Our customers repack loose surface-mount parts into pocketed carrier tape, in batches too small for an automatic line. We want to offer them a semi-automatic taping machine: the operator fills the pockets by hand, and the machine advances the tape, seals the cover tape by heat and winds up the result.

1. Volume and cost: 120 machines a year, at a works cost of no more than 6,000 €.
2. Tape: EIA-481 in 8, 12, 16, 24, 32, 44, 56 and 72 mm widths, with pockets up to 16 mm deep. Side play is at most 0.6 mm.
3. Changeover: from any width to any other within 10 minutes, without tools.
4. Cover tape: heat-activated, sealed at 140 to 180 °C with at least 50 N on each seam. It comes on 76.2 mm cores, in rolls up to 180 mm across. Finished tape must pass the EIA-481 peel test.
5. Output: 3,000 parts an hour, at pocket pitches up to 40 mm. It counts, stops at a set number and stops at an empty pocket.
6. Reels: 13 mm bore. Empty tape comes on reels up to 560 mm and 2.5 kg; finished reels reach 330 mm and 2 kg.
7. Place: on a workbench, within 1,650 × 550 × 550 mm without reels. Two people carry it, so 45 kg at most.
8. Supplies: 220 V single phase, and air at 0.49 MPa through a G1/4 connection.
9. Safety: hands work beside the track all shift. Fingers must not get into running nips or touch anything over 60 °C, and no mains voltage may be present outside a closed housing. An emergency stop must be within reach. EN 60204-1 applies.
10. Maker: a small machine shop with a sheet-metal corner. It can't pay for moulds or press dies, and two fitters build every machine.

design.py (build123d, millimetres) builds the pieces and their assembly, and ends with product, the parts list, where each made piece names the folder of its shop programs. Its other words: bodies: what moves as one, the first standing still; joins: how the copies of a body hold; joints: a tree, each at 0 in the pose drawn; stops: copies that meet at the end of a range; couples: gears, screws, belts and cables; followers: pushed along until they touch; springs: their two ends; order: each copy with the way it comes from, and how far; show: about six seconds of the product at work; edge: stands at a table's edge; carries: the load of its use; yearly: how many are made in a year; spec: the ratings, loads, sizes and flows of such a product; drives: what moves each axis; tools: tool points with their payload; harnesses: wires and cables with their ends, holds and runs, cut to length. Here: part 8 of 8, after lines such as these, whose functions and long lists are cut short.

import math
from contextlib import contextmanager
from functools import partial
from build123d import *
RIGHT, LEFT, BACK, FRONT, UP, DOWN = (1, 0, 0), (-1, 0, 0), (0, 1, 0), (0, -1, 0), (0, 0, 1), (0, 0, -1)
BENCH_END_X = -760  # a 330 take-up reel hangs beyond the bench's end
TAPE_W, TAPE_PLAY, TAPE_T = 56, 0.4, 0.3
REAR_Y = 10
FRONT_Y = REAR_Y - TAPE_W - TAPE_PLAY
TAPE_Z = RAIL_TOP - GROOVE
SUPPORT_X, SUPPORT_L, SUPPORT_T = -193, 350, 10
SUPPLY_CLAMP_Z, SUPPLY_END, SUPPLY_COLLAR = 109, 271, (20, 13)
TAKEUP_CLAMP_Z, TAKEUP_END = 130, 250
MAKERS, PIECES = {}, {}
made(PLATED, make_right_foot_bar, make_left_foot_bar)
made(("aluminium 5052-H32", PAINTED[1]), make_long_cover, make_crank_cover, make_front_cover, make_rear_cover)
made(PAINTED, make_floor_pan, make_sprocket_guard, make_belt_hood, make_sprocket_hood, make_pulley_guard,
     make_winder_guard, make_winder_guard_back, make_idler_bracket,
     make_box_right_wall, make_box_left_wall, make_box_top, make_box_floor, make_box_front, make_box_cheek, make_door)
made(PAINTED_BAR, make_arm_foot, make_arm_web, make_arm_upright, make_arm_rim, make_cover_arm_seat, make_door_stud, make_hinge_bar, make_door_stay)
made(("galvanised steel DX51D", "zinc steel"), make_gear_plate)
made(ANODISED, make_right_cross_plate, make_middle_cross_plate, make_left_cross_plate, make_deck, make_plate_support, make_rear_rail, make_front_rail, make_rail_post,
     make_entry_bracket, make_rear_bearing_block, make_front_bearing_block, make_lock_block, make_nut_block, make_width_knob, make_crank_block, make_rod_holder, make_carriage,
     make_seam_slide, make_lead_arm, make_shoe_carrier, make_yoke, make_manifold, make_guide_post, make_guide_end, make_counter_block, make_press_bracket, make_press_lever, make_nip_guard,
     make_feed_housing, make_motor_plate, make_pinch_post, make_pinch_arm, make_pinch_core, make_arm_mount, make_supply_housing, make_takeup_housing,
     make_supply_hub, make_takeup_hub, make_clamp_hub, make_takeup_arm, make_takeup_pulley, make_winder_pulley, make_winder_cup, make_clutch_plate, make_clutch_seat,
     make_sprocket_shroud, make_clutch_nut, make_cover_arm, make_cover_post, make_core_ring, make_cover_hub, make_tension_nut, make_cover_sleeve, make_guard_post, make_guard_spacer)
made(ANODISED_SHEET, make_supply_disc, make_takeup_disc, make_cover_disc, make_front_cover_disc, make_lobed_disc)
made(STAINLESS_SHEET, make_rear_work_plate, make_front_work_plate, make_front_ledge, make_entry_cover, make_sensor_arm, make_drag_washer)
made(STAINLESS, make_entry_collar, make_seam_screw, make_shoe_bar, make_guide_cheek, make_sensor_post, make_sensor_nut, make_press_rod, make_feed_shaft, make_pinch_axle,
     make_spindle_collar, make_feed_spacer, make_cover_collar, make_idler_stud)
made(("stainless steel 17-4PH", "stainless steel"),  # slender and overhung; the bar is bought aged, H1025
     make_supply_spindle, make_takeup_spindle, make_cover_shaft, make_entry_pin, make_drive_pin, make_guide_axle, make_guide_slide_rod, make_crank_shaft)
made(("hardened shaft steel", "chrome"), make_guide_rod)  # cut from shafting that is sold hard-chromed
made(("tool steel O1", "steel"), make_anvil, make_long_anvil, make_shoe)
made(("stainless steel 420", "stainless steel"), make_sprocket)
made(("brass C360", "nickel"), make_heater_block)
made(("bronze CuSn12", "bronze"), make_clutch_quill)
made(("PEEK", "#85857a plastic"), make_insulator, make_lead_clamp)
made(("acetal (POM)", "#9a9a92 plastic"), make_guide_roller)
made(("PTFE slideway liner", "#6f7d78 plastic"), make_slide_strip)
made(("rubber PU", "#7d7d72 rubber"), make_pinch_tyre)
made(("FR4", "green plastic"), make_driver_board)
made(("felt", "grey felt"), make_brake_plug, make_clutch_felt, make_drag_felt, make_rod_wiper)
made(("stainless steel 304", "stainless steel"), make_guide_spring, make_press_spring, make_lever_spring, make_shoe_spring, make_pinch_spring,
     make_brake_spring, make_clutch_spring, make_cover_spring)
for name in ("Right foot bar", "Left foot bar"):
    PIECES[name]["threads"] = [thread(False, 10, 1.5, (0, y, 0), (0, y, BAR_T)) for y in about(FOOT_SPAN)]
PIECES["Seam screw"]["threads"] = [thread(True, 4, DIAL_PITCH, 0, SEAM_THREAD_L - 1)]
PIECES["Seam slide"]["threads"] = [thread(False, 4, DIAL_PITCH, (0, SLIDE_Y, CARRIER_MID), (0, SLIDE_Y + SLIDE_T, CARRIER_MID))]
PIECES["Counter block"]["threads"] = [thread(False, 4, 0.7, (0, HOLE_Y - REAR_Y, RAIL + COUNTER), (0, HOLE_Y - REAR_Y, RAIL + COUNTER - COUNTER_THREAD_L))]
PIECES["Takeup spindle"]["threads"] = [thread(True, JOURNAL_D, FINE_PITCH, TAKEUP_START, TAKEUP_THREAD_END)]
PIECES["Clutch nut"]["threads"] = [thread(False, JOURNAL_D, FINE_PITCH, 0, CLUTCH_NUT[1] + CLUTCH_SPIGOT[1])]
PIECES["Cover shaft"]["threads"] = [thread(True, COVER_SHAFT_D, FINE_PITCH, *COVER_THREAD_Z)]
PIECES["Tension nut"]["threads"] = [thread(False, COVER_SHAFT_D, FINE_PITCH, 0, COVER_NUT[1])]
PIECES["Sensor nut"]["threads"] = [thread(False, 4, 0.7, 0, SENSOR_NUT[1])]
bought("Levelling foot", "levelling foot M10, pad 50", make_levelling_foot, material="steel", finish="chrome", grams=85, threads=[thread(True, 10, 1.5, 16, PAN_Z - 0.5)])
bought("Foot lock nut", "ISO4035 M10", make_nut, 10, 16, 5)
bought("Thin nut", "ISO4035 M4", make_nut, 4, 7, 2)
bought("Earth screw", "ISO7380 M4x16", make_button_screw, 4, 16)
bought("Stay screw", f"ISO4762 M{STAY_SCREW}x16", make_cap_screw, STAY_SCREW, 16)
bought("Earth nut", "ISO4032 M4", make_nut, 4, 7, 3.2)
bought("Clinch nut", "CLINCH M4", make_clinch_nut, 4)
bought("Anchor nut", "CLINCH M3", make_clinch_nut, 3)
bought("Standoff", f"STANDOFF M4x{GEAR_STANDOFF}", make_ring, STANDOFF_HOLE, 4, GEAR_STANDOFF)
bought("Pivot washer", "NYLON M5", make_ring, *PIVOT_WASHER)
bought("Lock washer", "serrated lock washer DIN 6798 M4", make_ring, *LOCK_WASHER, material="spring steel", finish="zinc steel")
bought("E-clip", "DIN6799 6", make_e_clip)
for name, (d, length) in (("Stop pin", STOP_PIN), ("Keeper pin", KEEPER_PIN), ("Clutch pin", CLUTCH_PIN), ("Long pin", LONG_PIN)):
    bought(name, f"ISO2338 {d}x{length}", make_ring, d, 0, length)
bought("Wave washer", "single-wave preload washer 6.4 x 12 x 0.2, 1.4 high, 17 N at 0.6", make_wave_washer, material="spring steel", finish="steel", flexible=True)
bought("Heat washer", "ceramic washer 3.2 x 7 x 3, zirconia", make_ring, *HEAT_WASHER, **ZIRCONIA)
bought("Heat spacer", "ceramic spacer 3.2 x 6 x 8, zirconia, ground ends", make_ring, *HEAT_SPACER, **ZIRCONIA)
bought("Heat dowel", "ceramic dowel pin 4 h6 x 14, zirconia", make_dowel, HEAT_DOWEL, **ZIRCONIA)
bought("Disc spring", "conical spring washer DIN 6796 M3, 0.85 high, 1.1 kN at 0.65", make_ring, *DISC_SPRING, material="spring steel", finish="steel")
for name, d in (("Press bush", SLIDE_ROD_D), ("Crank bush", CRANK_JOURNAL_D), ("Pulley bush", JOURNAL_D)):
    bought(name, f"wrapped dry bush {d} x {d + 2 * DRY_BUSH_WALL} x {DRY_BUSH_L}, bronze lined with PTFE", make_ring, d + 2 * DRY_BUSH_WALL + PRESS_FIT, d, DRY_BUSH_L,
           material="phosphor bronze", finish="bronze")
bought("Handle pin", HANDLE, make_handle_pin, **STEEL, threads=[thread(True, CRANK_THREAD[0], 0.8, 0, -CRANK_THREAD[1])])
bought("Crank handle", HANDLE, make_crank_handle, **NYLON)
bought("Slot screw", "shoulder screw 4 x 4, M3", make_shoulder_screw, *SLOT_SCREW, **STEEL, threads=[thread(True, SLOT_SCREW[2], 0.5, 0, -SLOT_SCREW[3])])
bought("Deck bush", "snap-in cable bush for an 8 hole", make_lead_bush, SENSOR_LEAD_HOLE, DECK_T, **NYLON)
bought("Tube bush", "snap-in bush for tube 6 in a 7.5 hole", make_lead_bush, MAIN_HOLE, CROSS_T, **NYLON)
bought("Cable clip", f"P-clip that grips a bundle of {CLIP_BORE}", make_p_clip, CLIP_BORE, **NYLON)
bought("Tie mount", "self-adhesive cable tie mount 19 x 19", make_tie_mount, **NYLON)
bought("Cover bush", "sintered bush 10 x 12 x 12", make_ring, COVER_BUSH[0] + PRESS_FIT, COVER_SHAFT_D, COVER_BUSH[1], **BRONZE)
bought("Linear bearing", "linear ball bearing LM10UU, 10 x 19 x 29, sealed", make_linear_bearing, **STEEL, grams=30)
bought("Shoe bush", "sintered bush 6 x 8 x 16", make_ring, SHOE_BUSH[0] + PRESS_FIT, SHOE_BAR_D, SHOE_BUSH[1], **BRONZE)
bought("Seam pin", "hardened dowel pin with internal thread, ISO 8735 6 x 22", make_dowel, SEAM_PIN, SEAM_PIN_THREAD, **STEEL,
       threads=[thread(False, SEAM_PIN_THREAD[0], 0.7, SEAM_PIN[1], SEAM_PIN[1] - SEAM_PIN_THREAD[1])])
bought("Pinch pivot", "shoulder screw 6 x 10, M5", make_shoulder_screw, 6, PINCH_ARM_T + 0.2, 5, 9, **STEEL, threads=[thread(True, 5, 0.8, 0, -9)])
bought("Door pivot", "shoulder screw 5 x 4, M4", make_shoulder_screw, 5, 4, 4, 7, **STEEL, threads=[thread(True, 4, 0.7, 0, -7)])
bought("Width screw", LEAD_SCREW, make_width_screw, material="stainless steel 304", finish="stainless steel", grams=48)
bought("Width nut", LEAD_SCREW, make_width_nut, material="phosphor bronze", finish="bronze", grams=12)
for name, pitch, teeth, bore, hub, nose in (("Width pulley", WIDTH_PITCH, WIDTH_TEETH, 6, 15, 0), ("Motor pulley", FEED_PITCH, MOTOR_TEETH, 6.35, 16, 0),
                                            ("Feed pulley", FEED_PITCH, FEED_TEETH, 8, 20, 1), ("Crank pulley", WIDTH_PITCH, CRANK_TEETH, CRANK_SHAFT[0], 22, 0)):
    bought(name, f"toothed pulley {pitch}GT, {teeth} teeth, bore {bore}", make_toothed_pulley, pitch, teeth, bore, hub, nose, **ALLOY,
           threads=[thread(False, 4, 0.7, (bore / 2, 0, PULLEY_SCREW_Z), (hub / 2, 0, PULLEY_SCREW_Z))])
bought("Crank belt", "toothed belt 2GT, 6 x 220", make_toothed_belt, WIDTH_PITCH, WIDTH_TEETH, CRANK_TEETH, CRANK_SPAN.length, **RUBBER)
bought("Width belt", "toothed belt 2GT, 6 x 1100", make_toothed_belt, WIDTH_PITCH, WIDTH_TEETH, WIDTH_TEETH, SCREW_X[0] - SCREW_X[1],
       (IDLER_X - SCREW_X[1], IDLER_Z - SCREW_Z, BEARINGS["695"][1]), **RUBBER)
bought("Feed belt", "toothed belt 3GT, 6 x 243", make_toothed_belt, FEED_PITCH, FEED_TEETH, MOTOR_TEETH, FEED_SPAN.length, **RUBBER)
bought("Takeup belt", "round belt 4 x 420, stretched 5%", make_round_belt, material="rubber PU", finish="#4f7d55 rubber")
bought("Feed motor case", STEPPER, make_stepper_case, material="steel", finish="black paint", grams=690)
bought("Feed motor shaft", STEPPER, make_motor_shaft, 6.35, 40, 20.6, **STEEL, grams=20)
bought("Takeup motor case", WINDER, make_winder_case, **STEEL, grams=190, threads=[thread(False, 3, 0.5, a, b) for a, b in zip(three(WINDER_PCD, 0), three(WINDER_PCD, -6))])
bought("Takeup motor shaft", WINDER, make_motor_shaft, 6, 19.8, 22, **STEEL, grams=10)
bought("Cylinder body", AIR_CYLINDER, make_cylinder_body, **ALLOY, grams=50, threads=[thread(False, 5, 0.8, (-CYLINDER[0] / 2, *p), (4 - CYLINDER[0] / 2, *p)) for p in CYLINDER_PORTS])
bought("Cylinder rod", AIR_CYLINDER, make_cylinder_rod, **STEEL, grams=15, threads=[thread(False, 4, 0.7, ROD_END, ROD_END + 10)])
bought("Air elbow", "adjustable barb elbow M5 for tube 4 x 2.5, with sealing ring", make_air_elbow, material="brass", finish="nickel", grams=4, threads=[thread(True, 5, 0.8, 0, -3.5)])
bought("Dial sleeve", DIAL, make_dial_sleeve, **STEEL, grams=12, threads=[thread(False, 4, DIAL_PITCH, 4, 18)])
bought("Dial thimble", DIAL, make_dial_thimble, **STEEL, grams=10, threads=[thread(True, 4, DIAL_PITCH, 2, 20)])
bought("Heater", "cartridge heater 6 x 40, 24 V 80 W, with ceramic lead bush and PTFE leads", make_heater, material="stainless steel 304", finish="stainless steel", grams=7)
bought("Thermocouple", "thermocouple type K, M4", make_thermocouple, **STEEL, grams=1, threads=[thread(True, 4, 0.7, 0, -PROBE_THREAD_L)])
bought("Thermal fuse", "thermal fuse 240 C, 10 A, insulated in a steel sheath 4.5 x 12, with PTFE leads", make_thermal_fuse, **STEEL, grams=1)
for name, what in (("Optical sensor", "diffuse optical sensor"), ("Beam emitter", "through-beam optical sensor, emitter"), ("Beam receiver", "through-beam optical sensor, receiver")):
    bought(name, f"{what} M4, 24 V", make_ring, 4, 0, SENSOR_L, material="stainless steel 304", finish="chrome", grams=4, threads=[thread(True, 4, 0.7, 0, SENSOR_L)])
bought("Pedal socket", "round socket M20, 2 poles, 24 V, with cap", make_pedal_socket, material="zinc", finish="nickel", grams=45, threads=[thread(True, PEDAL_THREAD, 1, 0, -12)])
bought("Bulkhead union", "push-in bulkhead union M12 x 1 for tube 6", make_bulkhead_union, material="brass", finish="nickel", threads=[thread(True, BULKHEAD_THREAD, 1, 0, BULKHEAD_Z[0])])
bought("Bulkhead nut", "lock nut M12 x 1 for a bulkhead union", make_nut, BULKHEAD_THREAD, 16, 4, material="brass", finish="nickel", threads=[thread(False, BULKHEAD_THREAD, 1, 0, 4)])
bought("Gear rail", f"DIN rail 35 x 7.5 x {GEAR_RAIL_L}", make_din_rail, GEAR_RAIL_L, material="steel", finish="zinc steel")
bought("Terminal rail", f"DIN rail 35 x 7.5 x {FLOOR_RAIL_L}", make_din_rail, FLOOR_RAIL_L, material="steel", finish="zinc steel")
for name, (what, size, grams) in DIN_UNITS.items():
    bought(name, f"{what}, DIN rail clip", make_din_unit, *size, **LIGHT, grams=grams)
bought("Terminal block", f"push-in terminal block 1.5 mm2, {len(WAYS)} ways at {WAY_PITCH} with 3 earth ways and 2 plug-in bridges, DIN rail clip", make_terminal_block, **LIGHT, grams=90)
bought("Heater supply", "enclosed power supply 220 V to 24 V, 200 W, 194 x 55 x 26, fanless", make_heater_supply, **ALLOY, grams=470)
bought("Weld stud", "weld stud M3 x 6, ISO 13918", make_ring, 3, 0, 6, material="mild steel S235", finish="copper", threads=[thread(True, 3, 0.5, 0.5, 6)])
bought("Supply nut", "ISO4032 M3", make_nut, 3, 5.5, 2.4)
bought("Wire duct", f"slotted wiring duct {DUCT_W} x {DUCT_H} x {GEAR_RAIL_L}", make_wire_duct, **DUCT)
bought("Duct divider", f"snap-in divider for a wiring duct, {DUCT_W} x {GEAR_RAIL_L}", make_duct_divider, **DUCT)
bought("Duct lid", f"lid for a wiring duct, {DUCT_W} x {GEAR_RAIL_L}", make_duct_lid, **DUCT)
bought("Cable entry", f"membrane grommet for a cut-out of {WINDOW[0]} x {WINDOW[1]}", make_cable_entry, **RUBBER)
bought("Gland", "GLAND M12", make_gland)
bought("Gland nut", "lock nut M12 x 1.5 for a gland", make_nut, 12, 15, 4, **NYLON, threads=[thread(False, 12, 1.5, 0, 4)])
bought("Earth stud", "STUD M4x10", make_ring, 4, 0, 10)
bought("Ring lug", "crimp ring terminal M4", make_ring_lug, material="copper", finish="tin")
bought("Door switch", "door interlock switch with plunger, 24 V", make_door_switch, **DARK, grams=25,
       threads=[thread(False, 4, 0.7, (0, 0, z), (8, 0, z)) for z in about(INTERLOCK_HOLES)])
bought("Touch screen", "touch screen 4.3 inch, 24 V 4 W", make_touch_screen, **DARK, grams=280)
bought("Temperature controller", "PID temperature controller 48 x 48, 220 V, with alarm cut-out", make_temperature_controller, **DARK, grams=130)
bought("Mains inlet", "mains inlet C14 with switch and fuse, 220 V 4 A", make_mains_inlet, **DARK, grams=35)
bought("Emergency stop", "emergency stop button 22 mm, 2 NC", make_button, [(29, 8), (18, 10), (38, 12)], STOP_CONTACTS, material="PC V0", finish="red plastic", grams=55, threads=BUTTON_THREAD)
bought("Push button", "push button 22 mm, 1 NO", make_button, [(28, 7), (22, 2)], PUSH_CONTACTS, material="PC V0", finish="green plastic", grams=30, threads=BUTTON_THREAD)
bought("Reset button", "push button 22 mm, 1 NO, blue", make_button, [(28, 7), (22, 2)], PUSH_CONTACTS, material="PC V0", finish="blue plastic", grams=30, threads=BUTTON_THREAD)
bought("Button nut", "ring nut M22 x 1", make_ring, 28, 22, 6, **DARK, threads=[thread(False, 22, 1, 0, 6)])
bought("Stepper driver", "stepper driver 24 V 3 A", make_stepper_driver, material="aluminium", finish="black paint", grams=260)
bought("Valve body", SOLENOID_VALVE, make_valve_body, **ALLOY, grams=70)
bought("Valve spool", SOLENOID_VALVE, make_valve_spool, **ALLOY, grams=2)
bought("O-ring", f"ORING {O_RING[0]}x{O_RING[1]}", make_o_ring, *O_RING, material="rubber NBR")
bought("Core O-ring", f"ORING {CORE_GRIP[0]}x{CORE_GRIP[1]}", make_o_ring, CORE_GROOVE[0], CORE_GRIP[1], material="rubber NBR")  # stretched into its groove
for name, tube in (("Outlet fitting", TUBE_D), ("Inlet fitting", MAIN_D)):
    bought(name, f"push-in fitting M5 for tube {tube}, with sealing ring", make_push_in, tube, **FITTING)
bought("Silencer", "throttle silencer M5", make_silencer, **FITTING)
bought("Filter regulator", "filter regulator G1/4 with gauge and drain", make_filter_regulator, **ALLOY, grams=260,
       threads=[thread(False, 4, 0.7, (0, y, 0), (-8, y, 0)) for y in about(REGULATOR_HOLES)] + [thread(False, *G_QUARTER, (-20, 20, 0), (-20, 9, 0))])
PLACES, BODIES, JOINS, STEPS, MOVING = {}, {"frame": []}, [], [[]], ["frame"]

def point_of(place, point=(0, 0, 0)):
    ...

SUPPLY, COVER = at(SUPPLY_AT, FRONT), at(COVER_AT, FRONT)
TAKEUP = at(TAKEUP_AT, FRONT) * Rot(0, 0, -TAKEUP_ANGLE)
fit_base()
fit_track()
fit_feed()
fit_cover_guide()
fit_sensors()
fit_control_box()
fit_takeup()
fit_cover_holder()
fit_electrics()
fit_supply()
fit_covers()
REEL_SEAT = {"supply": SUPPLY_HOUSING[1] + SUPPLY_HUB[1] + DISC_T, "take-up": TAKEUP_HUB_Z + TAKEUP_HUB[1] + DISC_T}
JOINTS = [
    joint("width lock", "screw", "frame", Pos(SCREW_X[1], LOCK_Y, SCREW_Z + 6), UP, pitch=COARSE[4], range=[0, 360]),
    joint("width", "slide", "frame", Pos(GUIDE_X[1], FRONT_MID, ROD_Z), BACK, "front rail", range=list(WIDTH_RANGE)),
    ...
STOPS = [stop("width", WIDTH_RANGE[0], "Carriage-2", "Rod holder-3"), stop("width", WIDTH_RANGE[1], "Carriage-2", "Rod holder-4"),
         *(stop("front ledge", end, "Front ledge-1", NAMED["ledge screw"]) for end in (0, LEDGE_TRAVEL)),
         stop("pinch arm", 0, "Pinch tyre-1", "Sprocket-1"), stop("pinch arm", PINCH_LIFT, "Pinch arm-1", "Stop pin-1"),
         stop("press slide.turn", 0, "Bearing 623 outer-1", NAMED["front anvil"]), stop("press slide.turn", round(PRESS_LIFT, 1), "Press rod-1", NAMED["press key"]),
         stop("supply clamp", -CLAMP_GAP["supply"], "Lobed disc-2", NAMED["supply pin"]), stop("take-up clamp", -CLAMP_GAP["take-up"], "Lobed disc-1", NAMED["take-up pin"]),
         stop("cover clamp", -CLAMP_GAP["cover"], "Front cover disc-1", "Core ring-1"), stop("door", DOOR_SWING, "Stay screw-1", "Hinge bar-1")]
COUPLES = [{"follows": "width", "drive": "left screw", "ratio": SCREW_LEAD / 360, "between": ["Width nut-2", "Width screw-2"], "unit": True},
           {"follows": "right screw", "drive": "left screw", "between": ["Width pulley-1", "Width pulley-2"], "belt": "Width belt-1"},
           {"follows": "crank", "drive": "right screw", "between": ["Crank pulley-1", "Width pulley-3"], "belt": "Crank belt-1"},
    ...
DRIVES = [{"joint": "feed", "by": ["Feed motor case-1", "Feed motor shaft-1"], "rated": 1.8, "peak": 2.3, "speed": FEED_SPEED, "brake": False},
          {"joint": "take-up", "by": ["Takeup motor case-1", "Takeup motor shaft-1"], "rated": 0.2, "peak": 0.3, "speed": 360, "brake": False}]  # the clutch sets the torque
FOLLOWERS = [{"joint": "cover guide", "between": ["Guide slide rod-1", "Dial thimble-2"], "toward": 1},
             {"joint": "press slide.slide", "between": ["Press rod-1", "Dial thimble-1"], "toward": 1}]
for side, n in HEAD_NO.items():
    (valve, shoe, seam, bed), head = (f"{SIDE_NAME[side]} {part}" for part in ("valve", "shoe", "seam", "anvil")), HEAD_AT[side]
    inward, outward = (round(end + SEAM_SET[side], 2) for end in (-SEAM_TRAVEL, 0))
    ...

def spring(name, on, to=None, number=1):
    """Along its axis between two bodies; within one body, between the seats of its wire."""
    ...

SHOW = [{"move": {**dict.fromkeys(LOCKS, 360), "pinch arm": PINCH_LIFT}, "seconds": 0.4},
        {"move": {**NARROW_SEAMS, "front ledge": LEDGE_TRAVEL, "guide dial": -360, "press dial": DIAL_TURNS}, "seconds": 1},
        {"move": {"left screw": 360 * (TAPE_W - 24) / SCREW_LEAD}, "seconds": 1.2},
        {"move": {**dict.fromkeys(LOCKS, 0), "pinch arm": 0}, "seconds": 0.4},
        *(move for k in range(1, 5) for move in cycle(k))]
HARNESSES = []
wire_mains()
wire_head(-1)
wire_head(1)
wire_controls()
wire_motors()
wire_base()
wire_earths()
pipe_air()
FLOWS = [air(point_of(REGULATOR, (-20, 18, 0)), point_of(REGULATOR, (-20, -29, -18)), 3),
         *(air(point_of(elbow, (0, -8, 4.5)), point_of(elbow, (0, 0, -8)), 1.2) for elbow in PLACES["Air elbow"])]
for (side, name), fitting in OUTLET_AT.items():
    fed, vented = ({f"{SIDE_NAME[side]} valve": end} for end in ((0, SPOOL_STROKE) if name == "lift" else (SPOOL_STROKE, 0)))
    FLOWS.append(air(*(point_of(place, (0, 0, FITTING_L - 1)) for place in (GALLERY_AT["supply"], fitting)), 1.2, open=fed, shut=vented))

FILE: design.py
def placed(name):
    piece = MAKERS[name]()
    return [place * piece for place in PLACES[name]]


if __name__ == "__main__":
    assembly = Compound(children=[
        *placed("Right foot bar"),  # Right foot bar
        *placed("Left foot bar"),  # Left foot bar
        *placed("Floor pan"),  # Floor pan
        *placed("Earth stud"),  # Earth stud
        *placed("Lock washer"),  # Lock washer
        *placed("Ring lug"),  # Ring lug
        *placed("Earth nut"),  # Earth nut
        *placed("Anchor nut"),  # Anchor nut
        *placed("Manifold"),  # Manifold
        *placed("O-ring"),  # O-ring
        *placed("Valve body"),  # Valve body
        *placed("Valve spool"),  # Valve spool
        *placed("Cap screw M3x25"),  # Cap screw M3x25
        *placed("Outlet fitting"),  # Outlet fitting
        *placed("Inlet fitting"),  # Inlet fitting
        *placed("Silencer"),  # Silencer
        *placed("Button screw M4x8"),  # Button screw M4x8
        *placed("Tie mount"),  # Tie mount
        *placed("Right cross plate"),  # Right cross plate
        *placed("Middle cross plate"),  # Middle cross plate
        *placed("Left cross plate"),  # Left cross plate
        *placed("Button screw M5x20"),  # Button screw M5x20
        *placed("Button screw M5x10"),  # Button screw M5x10
        *placed("Levelling foot"),  # Levelling foot
        *placed("Foot lock nut"),  # Foot lock nut
        *placed("Pedal socket"),  # Pedal socket
        *placed("Tube bush"),  # Tube bush
        *placed("Bulkhead union"),  # Bulkhead union
        *placed("Bulkhead nut"),  # Bulkhead nut
        *placed("Deck"),  # Deck
        *placed("Deck bush"),  # Deck bush
        *placed("Beam emitter"),  # Beam emitter
        *placed("Thin nut"),  # Thin nut
        *placed("Rod holder"),  # Rod holder
        *placed("Cap screw M4x12"),  # Cap screw M4x12
        *placed("Carriage"),  # Carriage
        *placed("Linear bearing"),  # Linear bearing
        *placed("Rod wiper"),  # Rod wiper
        *placed("Guide rod"),  # Guide rod
        *placed("Set screw M4x5"),  # Set screw M4x5
        *placed("Motor plate"),  # Motor plate
        *placed("Feed motor case"),  # Feed motor case
        *placed("Feed motor shaft"),  # Feed motor shaft
        *placed("Motor pulley"),  # Motor pulley
        *placed("Pulley guard"),  # Pulley guard
        *placed("Button screw M3x6"),  # Button screw M3x6
        *placed("Crank block"),  # Crank block
        *placed("Crank bush"),  # Crank bush
        *placed("Crank shaft"),  # Crank shaft
        *placed("E-clip"),  # E-clip
        *placed("Earth screw"),  # Earth screw
        *placed("Button screw M4x6"),  # Button screw M4x6
        *placed("Cap screw M5x16"),  # Cap screw M5x16
        *placed("Front rail"),  # Front rail
        *placed("Shoe bush"),  # Shoe bush
        *placed("Shoe spring"),  # Shoe spring
        *placed("Long anvil"),  # Long anvil
        *placed("Long pin"),  # Long pin
        *placed("Slot screw"),  # Slot screw
        *placed("Cylinder body"),  # Cylinder body
        *placed("Cylinder rod"),  # Cylinder rod
        *placed("Air elbow"),  # Air elbow
        *placed("Cap screw M4x45"),  # Cap screw M4x45
        *placed("Heater block"),  # Heater block
        *placed("Heater"),  # Heater
        *placed("Set screw M3x12"),  # Set screw M3x12
        *placed("Thermocouple"),  # Thermocouple
        *placed("Thermal fuse"),  # Thermal fuse
        *placed("Set screw M3x5"),  # Set screw M3x5
        *placed("Shoe"),  # Shoe
        *placed("Flat screw M3x10"),  # Flat screw M3x10
        *placed("Heat spacer"),  # Heat spacer
        *placed("Seam slide"),  # Seam slide
        *placed("Heat dowel"),  # Heat dowel
        *placed("Seam pin"),  # Seam pin
        *placed("Heat washer"),  # Heat washer
        *placed("Disc spring"),  # Disc spring
        *placed("Stainless screw M3x20"),  # Stainless screw M3x20
        *placed("Shoe carrier"),  # Shoe carrier
        *placed("Cap screw M4x6"),  # Cap screw M4x6
        *placed("Wave washer"),  # Wave washer
        *placed("Seam screw"),  # Seam screw
        *placed("Keeper pin"),  # Keeper pin
        *placed("Shoe bar"),  # Shoe bar
        *placed("Cap screw M3x20"),  # Cap screw M3x20
        *placed("Insulator"),  # Insulator
        *placed("Lead arm"),  # Lead arm
        *placed("Button screw M3x16"),  # Button screw M3x16
        *placed("Lead clamp"),  # Lead clamp
        *placed("Yoke"),  # Yoke
        *placed("Cap screw M3x16"),  # Cap screw M3x16
        *placed("Cap screw M4x16"),  # Cap screw M4x16
        *placed("Nut block"),  # Nut block
        *placed("Width nut"),  # Width nut
        *placed("Width screw"),  # Width screw
        *placed("Button screw M3x10"),  # Button screw M3x10
        *placed("Front ledge"),  # Front ledge
        *placed("Thumb screw M4x10"),  # Thumb screw M4x10
        *placed("Cap screw M4x25"),  # Cap screw M4x25
        *placed("Entry bracket"),  # Entry bracket
        *placed("Entry pin"),  # Entry pin
        *placed("Entry collar"),  # Entry collar
        *placed("Cable clip"),  # Cable clip
        *placed("Front bearing block"),  # Front bearing block
        *placed("Bearing 686 inner"),  # Bearing 686 inner
        *placed("Bearing 686 outer"),  # Bearing 686 outer
        *placed("Rear bearing block"),  # Rear bearing block
        *placed("Lock block"),  # Lock block
        *placed("Cap screw M4x30"),  # Cap screw M4x30
        *placed("Thumb screw M4x25"),  # Thumb screw M4x25
        *placed("Width pulley"),  # Width pulley
        *placed("Idler bracket"),  # Idler bracket
        *placed("Idler stud"),  # Idler stud
        *placed("Bearing 695 inner"),  # Bearing 695 inner
        *placed("Bearing 695 outer"),  # Bearing 695 outer
        *placed("Width belt"),  # Width belt
        *placed("Press bracket"),  # Press bracket
        *placed("Press bush"),  # Press bush
        *placed("Press spring"),  # Press spring
        *placed("Lever spring"),  # Lever spring
        *placed("Press rod"),  # Press rod
        *placed("Press lever"),  # Press lever
        *placed("Set screw M4x8"),  # Set screw M4x8
        *placed("Bearing 623 inner"),  # Bearing 623 inner
        *placed("Bearing 623 outer"),  # Bearing 623 outer
        *placed("Cap screw M3x12"),  # Cap screw M3x12
        *placed("Dial sleeve"),  # Dial sleeve
        *placed("Dial thimble"),  # Dial thimble
        *placed("Set screw M3x16"),  # Set screw M3x16
        *placed("Thumb screw M3x25"),  # Thumb screw M3x25
        *placed("Rail post"),  # Rail post
        *placed("Rear rail"),  # Rear rail
        *placed("Anvil"),  # Anvil
        *placed("Cap screw M4x40"),  # Cap screw M4x40
        *placed("Entry cover"),  # Entry cover
        *placed("Feed housing"),  # Feed housing
        *placed("Feed spacer"),  # Feed spacer
        *placed("Set screw M4x6"),  # Set screw M4x6
        *placed("Feed shaft"),  # Feed shaft
        *placed("Bearing 698 inner"),  # Bearing 698 inner
        *placed("Bearing 698 outer"),  # Bearing 698 outer
        *placed("Sprocket"),  # Sprocket
        *placed("Feed pulley"),  # Feed pulley
        *placed("Cap screw M5x30"),  # Cap screw M5x30
        *placed("Sprocket shroud"),  # Sprocket shroud
        *placed("Feed belt"),  # Feed belt
        *placed("Sprocket guard"),  # Sprocket guard
        *placed("Pinch post"),  # Pinch post
        *placed("Stop pin"),  # Stop pin
        *placed("Belt hood"),  # Belt hood
        *placed("Sprocket hood"),  # Sprocket hood
        *placed("Nip guard"),  # Nip guard
        *placed("Pinch spring"),  # Pinch spring
        *placed("Pinch arm"),  # Pinch arm
        *placed("Pinch axle"),  # Pinch axle
        *placed("Pinch core"),  # Pinch core
        *placed("Pinch tyre"),  # Pinch tyre
        *placed("Pinch pivot"),  # Pinch pivot
        *placed("Guide post"),  # Guide post
        *placed("Guide axle"),  # Guide axle
        *placed("Guide roller"),  # Guide roller
        *placed("Guide spring"),  # Guide spring
        *placed("Guide slide rod"),  # Guide slide rod
        *placed("Guide cheek"),  # Guide cheek
        *placed("Nylon-tip thumb screw M4x8"),  # Nylon-tip thumb screw M4x8
        *placed("Guide end"),  # Guide end
        *placed("Set screw M4x4"),  # Set screw M4x4
        *placed("Counter block"),  # Counter block
        *placed("Beam receiver"),  # Beam receiver
        *placed("Sensor post"),  # Sensor post
        *placed("Sensor arm"),  # Sensor arm
        *placed("Optical sensor"),  # Optical sensor
        *placed("Sensor nut"),  # Sensor nut
        *placed("Cap screw M3x40"),  # Cap screw M3x40
        *placed("Box front"),  # Box front
        *placed("Box cheek"),  # Box cheek
        *placed("Cover arm seat"),  # Cover arm seat
        *placed("Box floor"),  # Box floor
        *placed("Box top"),  # Box top
        *placed("Box left wall"),  # Box left wall
        *placed("Box right wall"),  # Box right wall
        *placed("Door stud"),  # Door stud
        *placed("Hinge bar"),  # Hinge bar
        *placed("Weld stud"),  # Weld stud
        *placed("Standoff"),  # Standoff
        *placed("Clinch nut"),  # Clinch nut
        *placed("Takeup arm"),  # Takeup arm
        *placed("Button screw M6x12"),  # Button screw M6x12
        *placed("Takeup housing"),  # Takeup housing
        *placed("Clutch quill"),  # Clutch quill
        *placed("Bearing 6902 inner"),  # Bearing 6902 inner
        *placed("Bearing 6902 outer"),  # Bearing 6902 outer
        *placed("Takeup spindle"),  # Takeup spindle
        *placed("Clutch felt"),  # Clutch felt
        *placed("Takeup pulley"),  # Takeup pulley
        *placed("Pulley bush"),  # Pulley bush
        *placed("Clutch plate"),  # Clutch plate
        *placed("Clutch pin"),  # Clutch pin
        *placed("Winder cup"),  # Winder cup
        *placed("Takeup motor case"),  # Takeup motor case
        *placed("Takeup motor shaft"),  # Takeup motor shaft
        *placed("Flat screw M3x8"),  # Flat screw M3x8
        *placed("Winder pulley"),  # Winder pulley
        *placed("Guard post"),  # Guard post
        *placed("Winder guard back"),  # Winder guard back
        *placed("Guard spacer"),  # Guard spacer
        *placed("Takeup belt"),  # Takeup belt
        *placed("Winder guard"),  # Winder guard
        *placed("Button screw M4x35"),  # Button screw M4x35
        *placed("Takeup hub"),  # Takeup hub
        *placed("Drive pin"),  # Drive pin
        *placed("Takeup disc"),  # Takeup disc
        *placed("Set screw M5x10"),  # Set screw M5x10
        *placed("Clamp hub"),  # Clamp hub
        *placed("Lobed disc"),  # Lobed disc
        *placed("Thumb screw M4x12"),  # Thumb screw M4x12
        *placed("Clutch seat"),  # Clutch seat
        *placed("Clutch spring"),  # Clutch spring
        *placed("Clutch nut"),  # Clutch nut
        *placed("Nylon-tip screw M4x6"),  # Nylon-tip screw M4x6
        *placed("Cover arm"),  # Cover arm
        *placed("Cover post"),  # Cover post
        *placed("Cover shaft"),  # Cover shaft
        *placed("Set screw M5x20"),  # Set screw M5x20
        *placed("Cover collar"),  # Cover collar
        *placed("Drag felt"),  # Drag felt
        *placed("Cover sleeve"),  # Cover sleeve
        *placed("Cover bush"),  # Cover bush
        *placed("Cover disc"),  # Cover disc
        *placed("Core ring"),  # Core ring
        *placed("Core O-ring"),  # Core O-ring
        *placed("Flat screw M3x12"),  # Flat screw M3x12
        *placed("Drag washer"),  # Drag washer
        *placed("Cover spring"),  # Cover spring
        *placed("Tension nut"),  # Tension nut
        *placed("Nylon-tip screw M4x10"),  # Nylon-tip screw M4x10
        *placed("Cover hub"),  # Cover hub
        *placed("Front cover disc"),  # Front cover disc
        *placed("Thumb screw M4x16"),  # Thumb screw M4x16
        *placed("Cable entry"),  # Cable entry
        *placed("Gland"),  # Gland
        *placed("Gland nut"),  # Gland nut
        *placed("Stepper driver"),  # Stepper driver
        *placed("Terminal rail"),  # Terminal rail
        *placed("Driver board"),  # Driver board
        *placed("Terminal block"),  # Terminal block
        *placed("Gear plate"),  # Gear plate
        *placed("Gear rail"),  # Gear rail
        *placed("Wire duct"),  # Wire duct
        *placed("Breaker"),  # Breaker
        *placed("Power supply"),  # Power supply
        *placed("Stop relay"),  # Stop relay
        *placed("Heater relay"),  # Heater relay
        *placed("Controller"),  # Controller
        *placed("Earth terminal"),  # Earth terminal
        *placed("Door switch"),  # Door switch
        *placed("Emergency stop"),  # Emergency stop
        *placed("Push button"),  # Push button
        *placed("Button nut"),  # Button nut
        *placed("Mains inlet"),  # Mains inlet
        *placed("Filter regulator"),  # Filter regulator
        *placed("Temperature controller"),  # Temperature controller
        *placed("Duct divider"),  # Duct divider
        *placed("Duct lid"),  # Duct lid
        *placed("Heater supply"),  # Heater supply
        *placed("Supply nut"),  # Supply nut
        *placed("Door"),  # Door
        *placed("Door stay"),  # Door stay
        *placed("Pivot washer"),  # Pivot washer
        *placed("Door pivot"),  # Door pivot
        *placed("Stay screw"),  # Stay screw
        *placed("Touch screen"),  # Touch screen
        *placed("Arm mount"),  # Arm mount
        *placed("Cap screw M6x16"),  # Cap screw M6x16
        *placed("Arm web"),  # Arm web
        *placed("Arm upright"),  # Arm upright
        *placed("Arm foot"),  # Arm foot
        *placed("Arm rim"),  # Arm rim
        *placed("Supply housing"),  # Supply housing
        *placed("Bearing 6001 inner"),  # Bearing 6001 inner
        *placed("Bearing 6001 outer"),  # Bearing 6001 outer
        *placed("Supply spindle"),  # Supply spindle
        *placed("Spindle collar"),  # Spindle collar
        *placed("Brake plug"),  # Brake plug
        *placed("Brake spring"),  # Brake spring
        *placed("Set screw M8x10"),  # Set screw M8x10
        *placed("Button screw M4x16"),  # Button screw M4x16
        *placed("Supply hub"),  # Supply hub
        *placed("Supply disc"),  # Supply disc
        *placed("Plate support"),  # Plate support
        *placed("Slide strip"),  # Slide strip
        *placed("Crank pulley"),  # Crank pulley
        *placed("Crank belt"),  # Crank belt
        *placed("Long cover"),  # Long cover
        *placed("Crank cover"),  # Crank cover
        *placed("Front cover"),  # Front cover
        *placed("Reset button"),  # Reset button
        *placed("Rear cover"),  # Rear cover
        *placed("Width knob"),  # Width knob
        *placed("Handle pin"),  # Handle pin
        *placed("Crank handle"),  # Crank handle
        *placed("Rear work plate"),  # Rear work plate
        *placed("Front work plate"),  # Front work plate
    ])

product = {
    "name": "Semi-automatic carrier tape taping machine",
    "yearly": 120,
    "pieces": PIECES,
    "bodies": BODIES,
    "joins": JOINS,
    "joints": JOINTS,
    "stops": STOPS,
    "couples": COUPLES,
    "followers": FOLLOWERS,
    "springs": [spring("guide", "frame", "cover guide"), spring("press", "front rail", "press slide"), spring("pinch", "frame", "pinch arm"),
                spring("clutch", "clutch nut", "take-up spindle"), spring("cover", "frame", "tension nut"), spring("brake", "frame"), spring("lever", "front rail", "press slide"),
                *(spring("shoe", "front rail", "front shoe", k) for k in (1, 2)), *(spring("shoe", "frame", "rear shoe", k) for k in (3, 4))],
    "drives": DRIVES,
    "tools": [{"on": "Takeup spindle-1", "at": point_of(TAKEUP, (0, 0, (TAKEUP_CLAMP_Z + REEL_SEAT["take-up"]) / 2)), "payload_kg": 2},  # a full 330 reel
              {"on": "Supply spindle-1", "at": point_of(SUPPLY, (0, 0, (SUPPLY_CLAMP_Z + REEL_SEAT["supply"]) / 2)), "payload_kg": 2.5}],  # a 560 reel of empty tape
    "carries": [{"on": ["Supply spindle-1"], "newtons": 25}, {"on": ["Takeup spindle-1"], "newtons": 20},  # the reels
                {"on": ["Front work plate-1"], "newtons": 50}],  # the operator's forearms
    "harnesses": HARNESSES,
    "edge": [-1, 0, -BENCH_END_X],
    "order": STEPS[0],
    "show": SHOW,
    "spec": {"grams": 32000,
             "volts": 220, "watts": 250, "bar": 4.9, "range_c": [20, 200], "rpm": 60, "hot": {"Heater-1": 200, "Heater-2": 200},  # bar: the supply, before the regulator
             "size": [1463, 468, 469], "flows": FLOWS,
             "mates": [["Rear rail-1", f"tape track {TAPE_W}", [SUPPORT_X, (REAR_Y + FRONT_Y) / 2, TAPE_Z], list(UP)],  # sets from 8.4 to 72.4
                       ["Filter regulator-1", "G1/4"], ["Core ring-1", "cover tape core 76.2"],
                       ["Supply spindle-1", "reel arbor", point_of(SUPPLY, (0, 0, REEL_SEAT["supply"])), list(FRONT)],
                       ["Takeup spindle-1", "reel arbor", point_of(TAKEUP, (0, 0, REEL_SEAT["take-up"])), list(FRONT)]]},
}
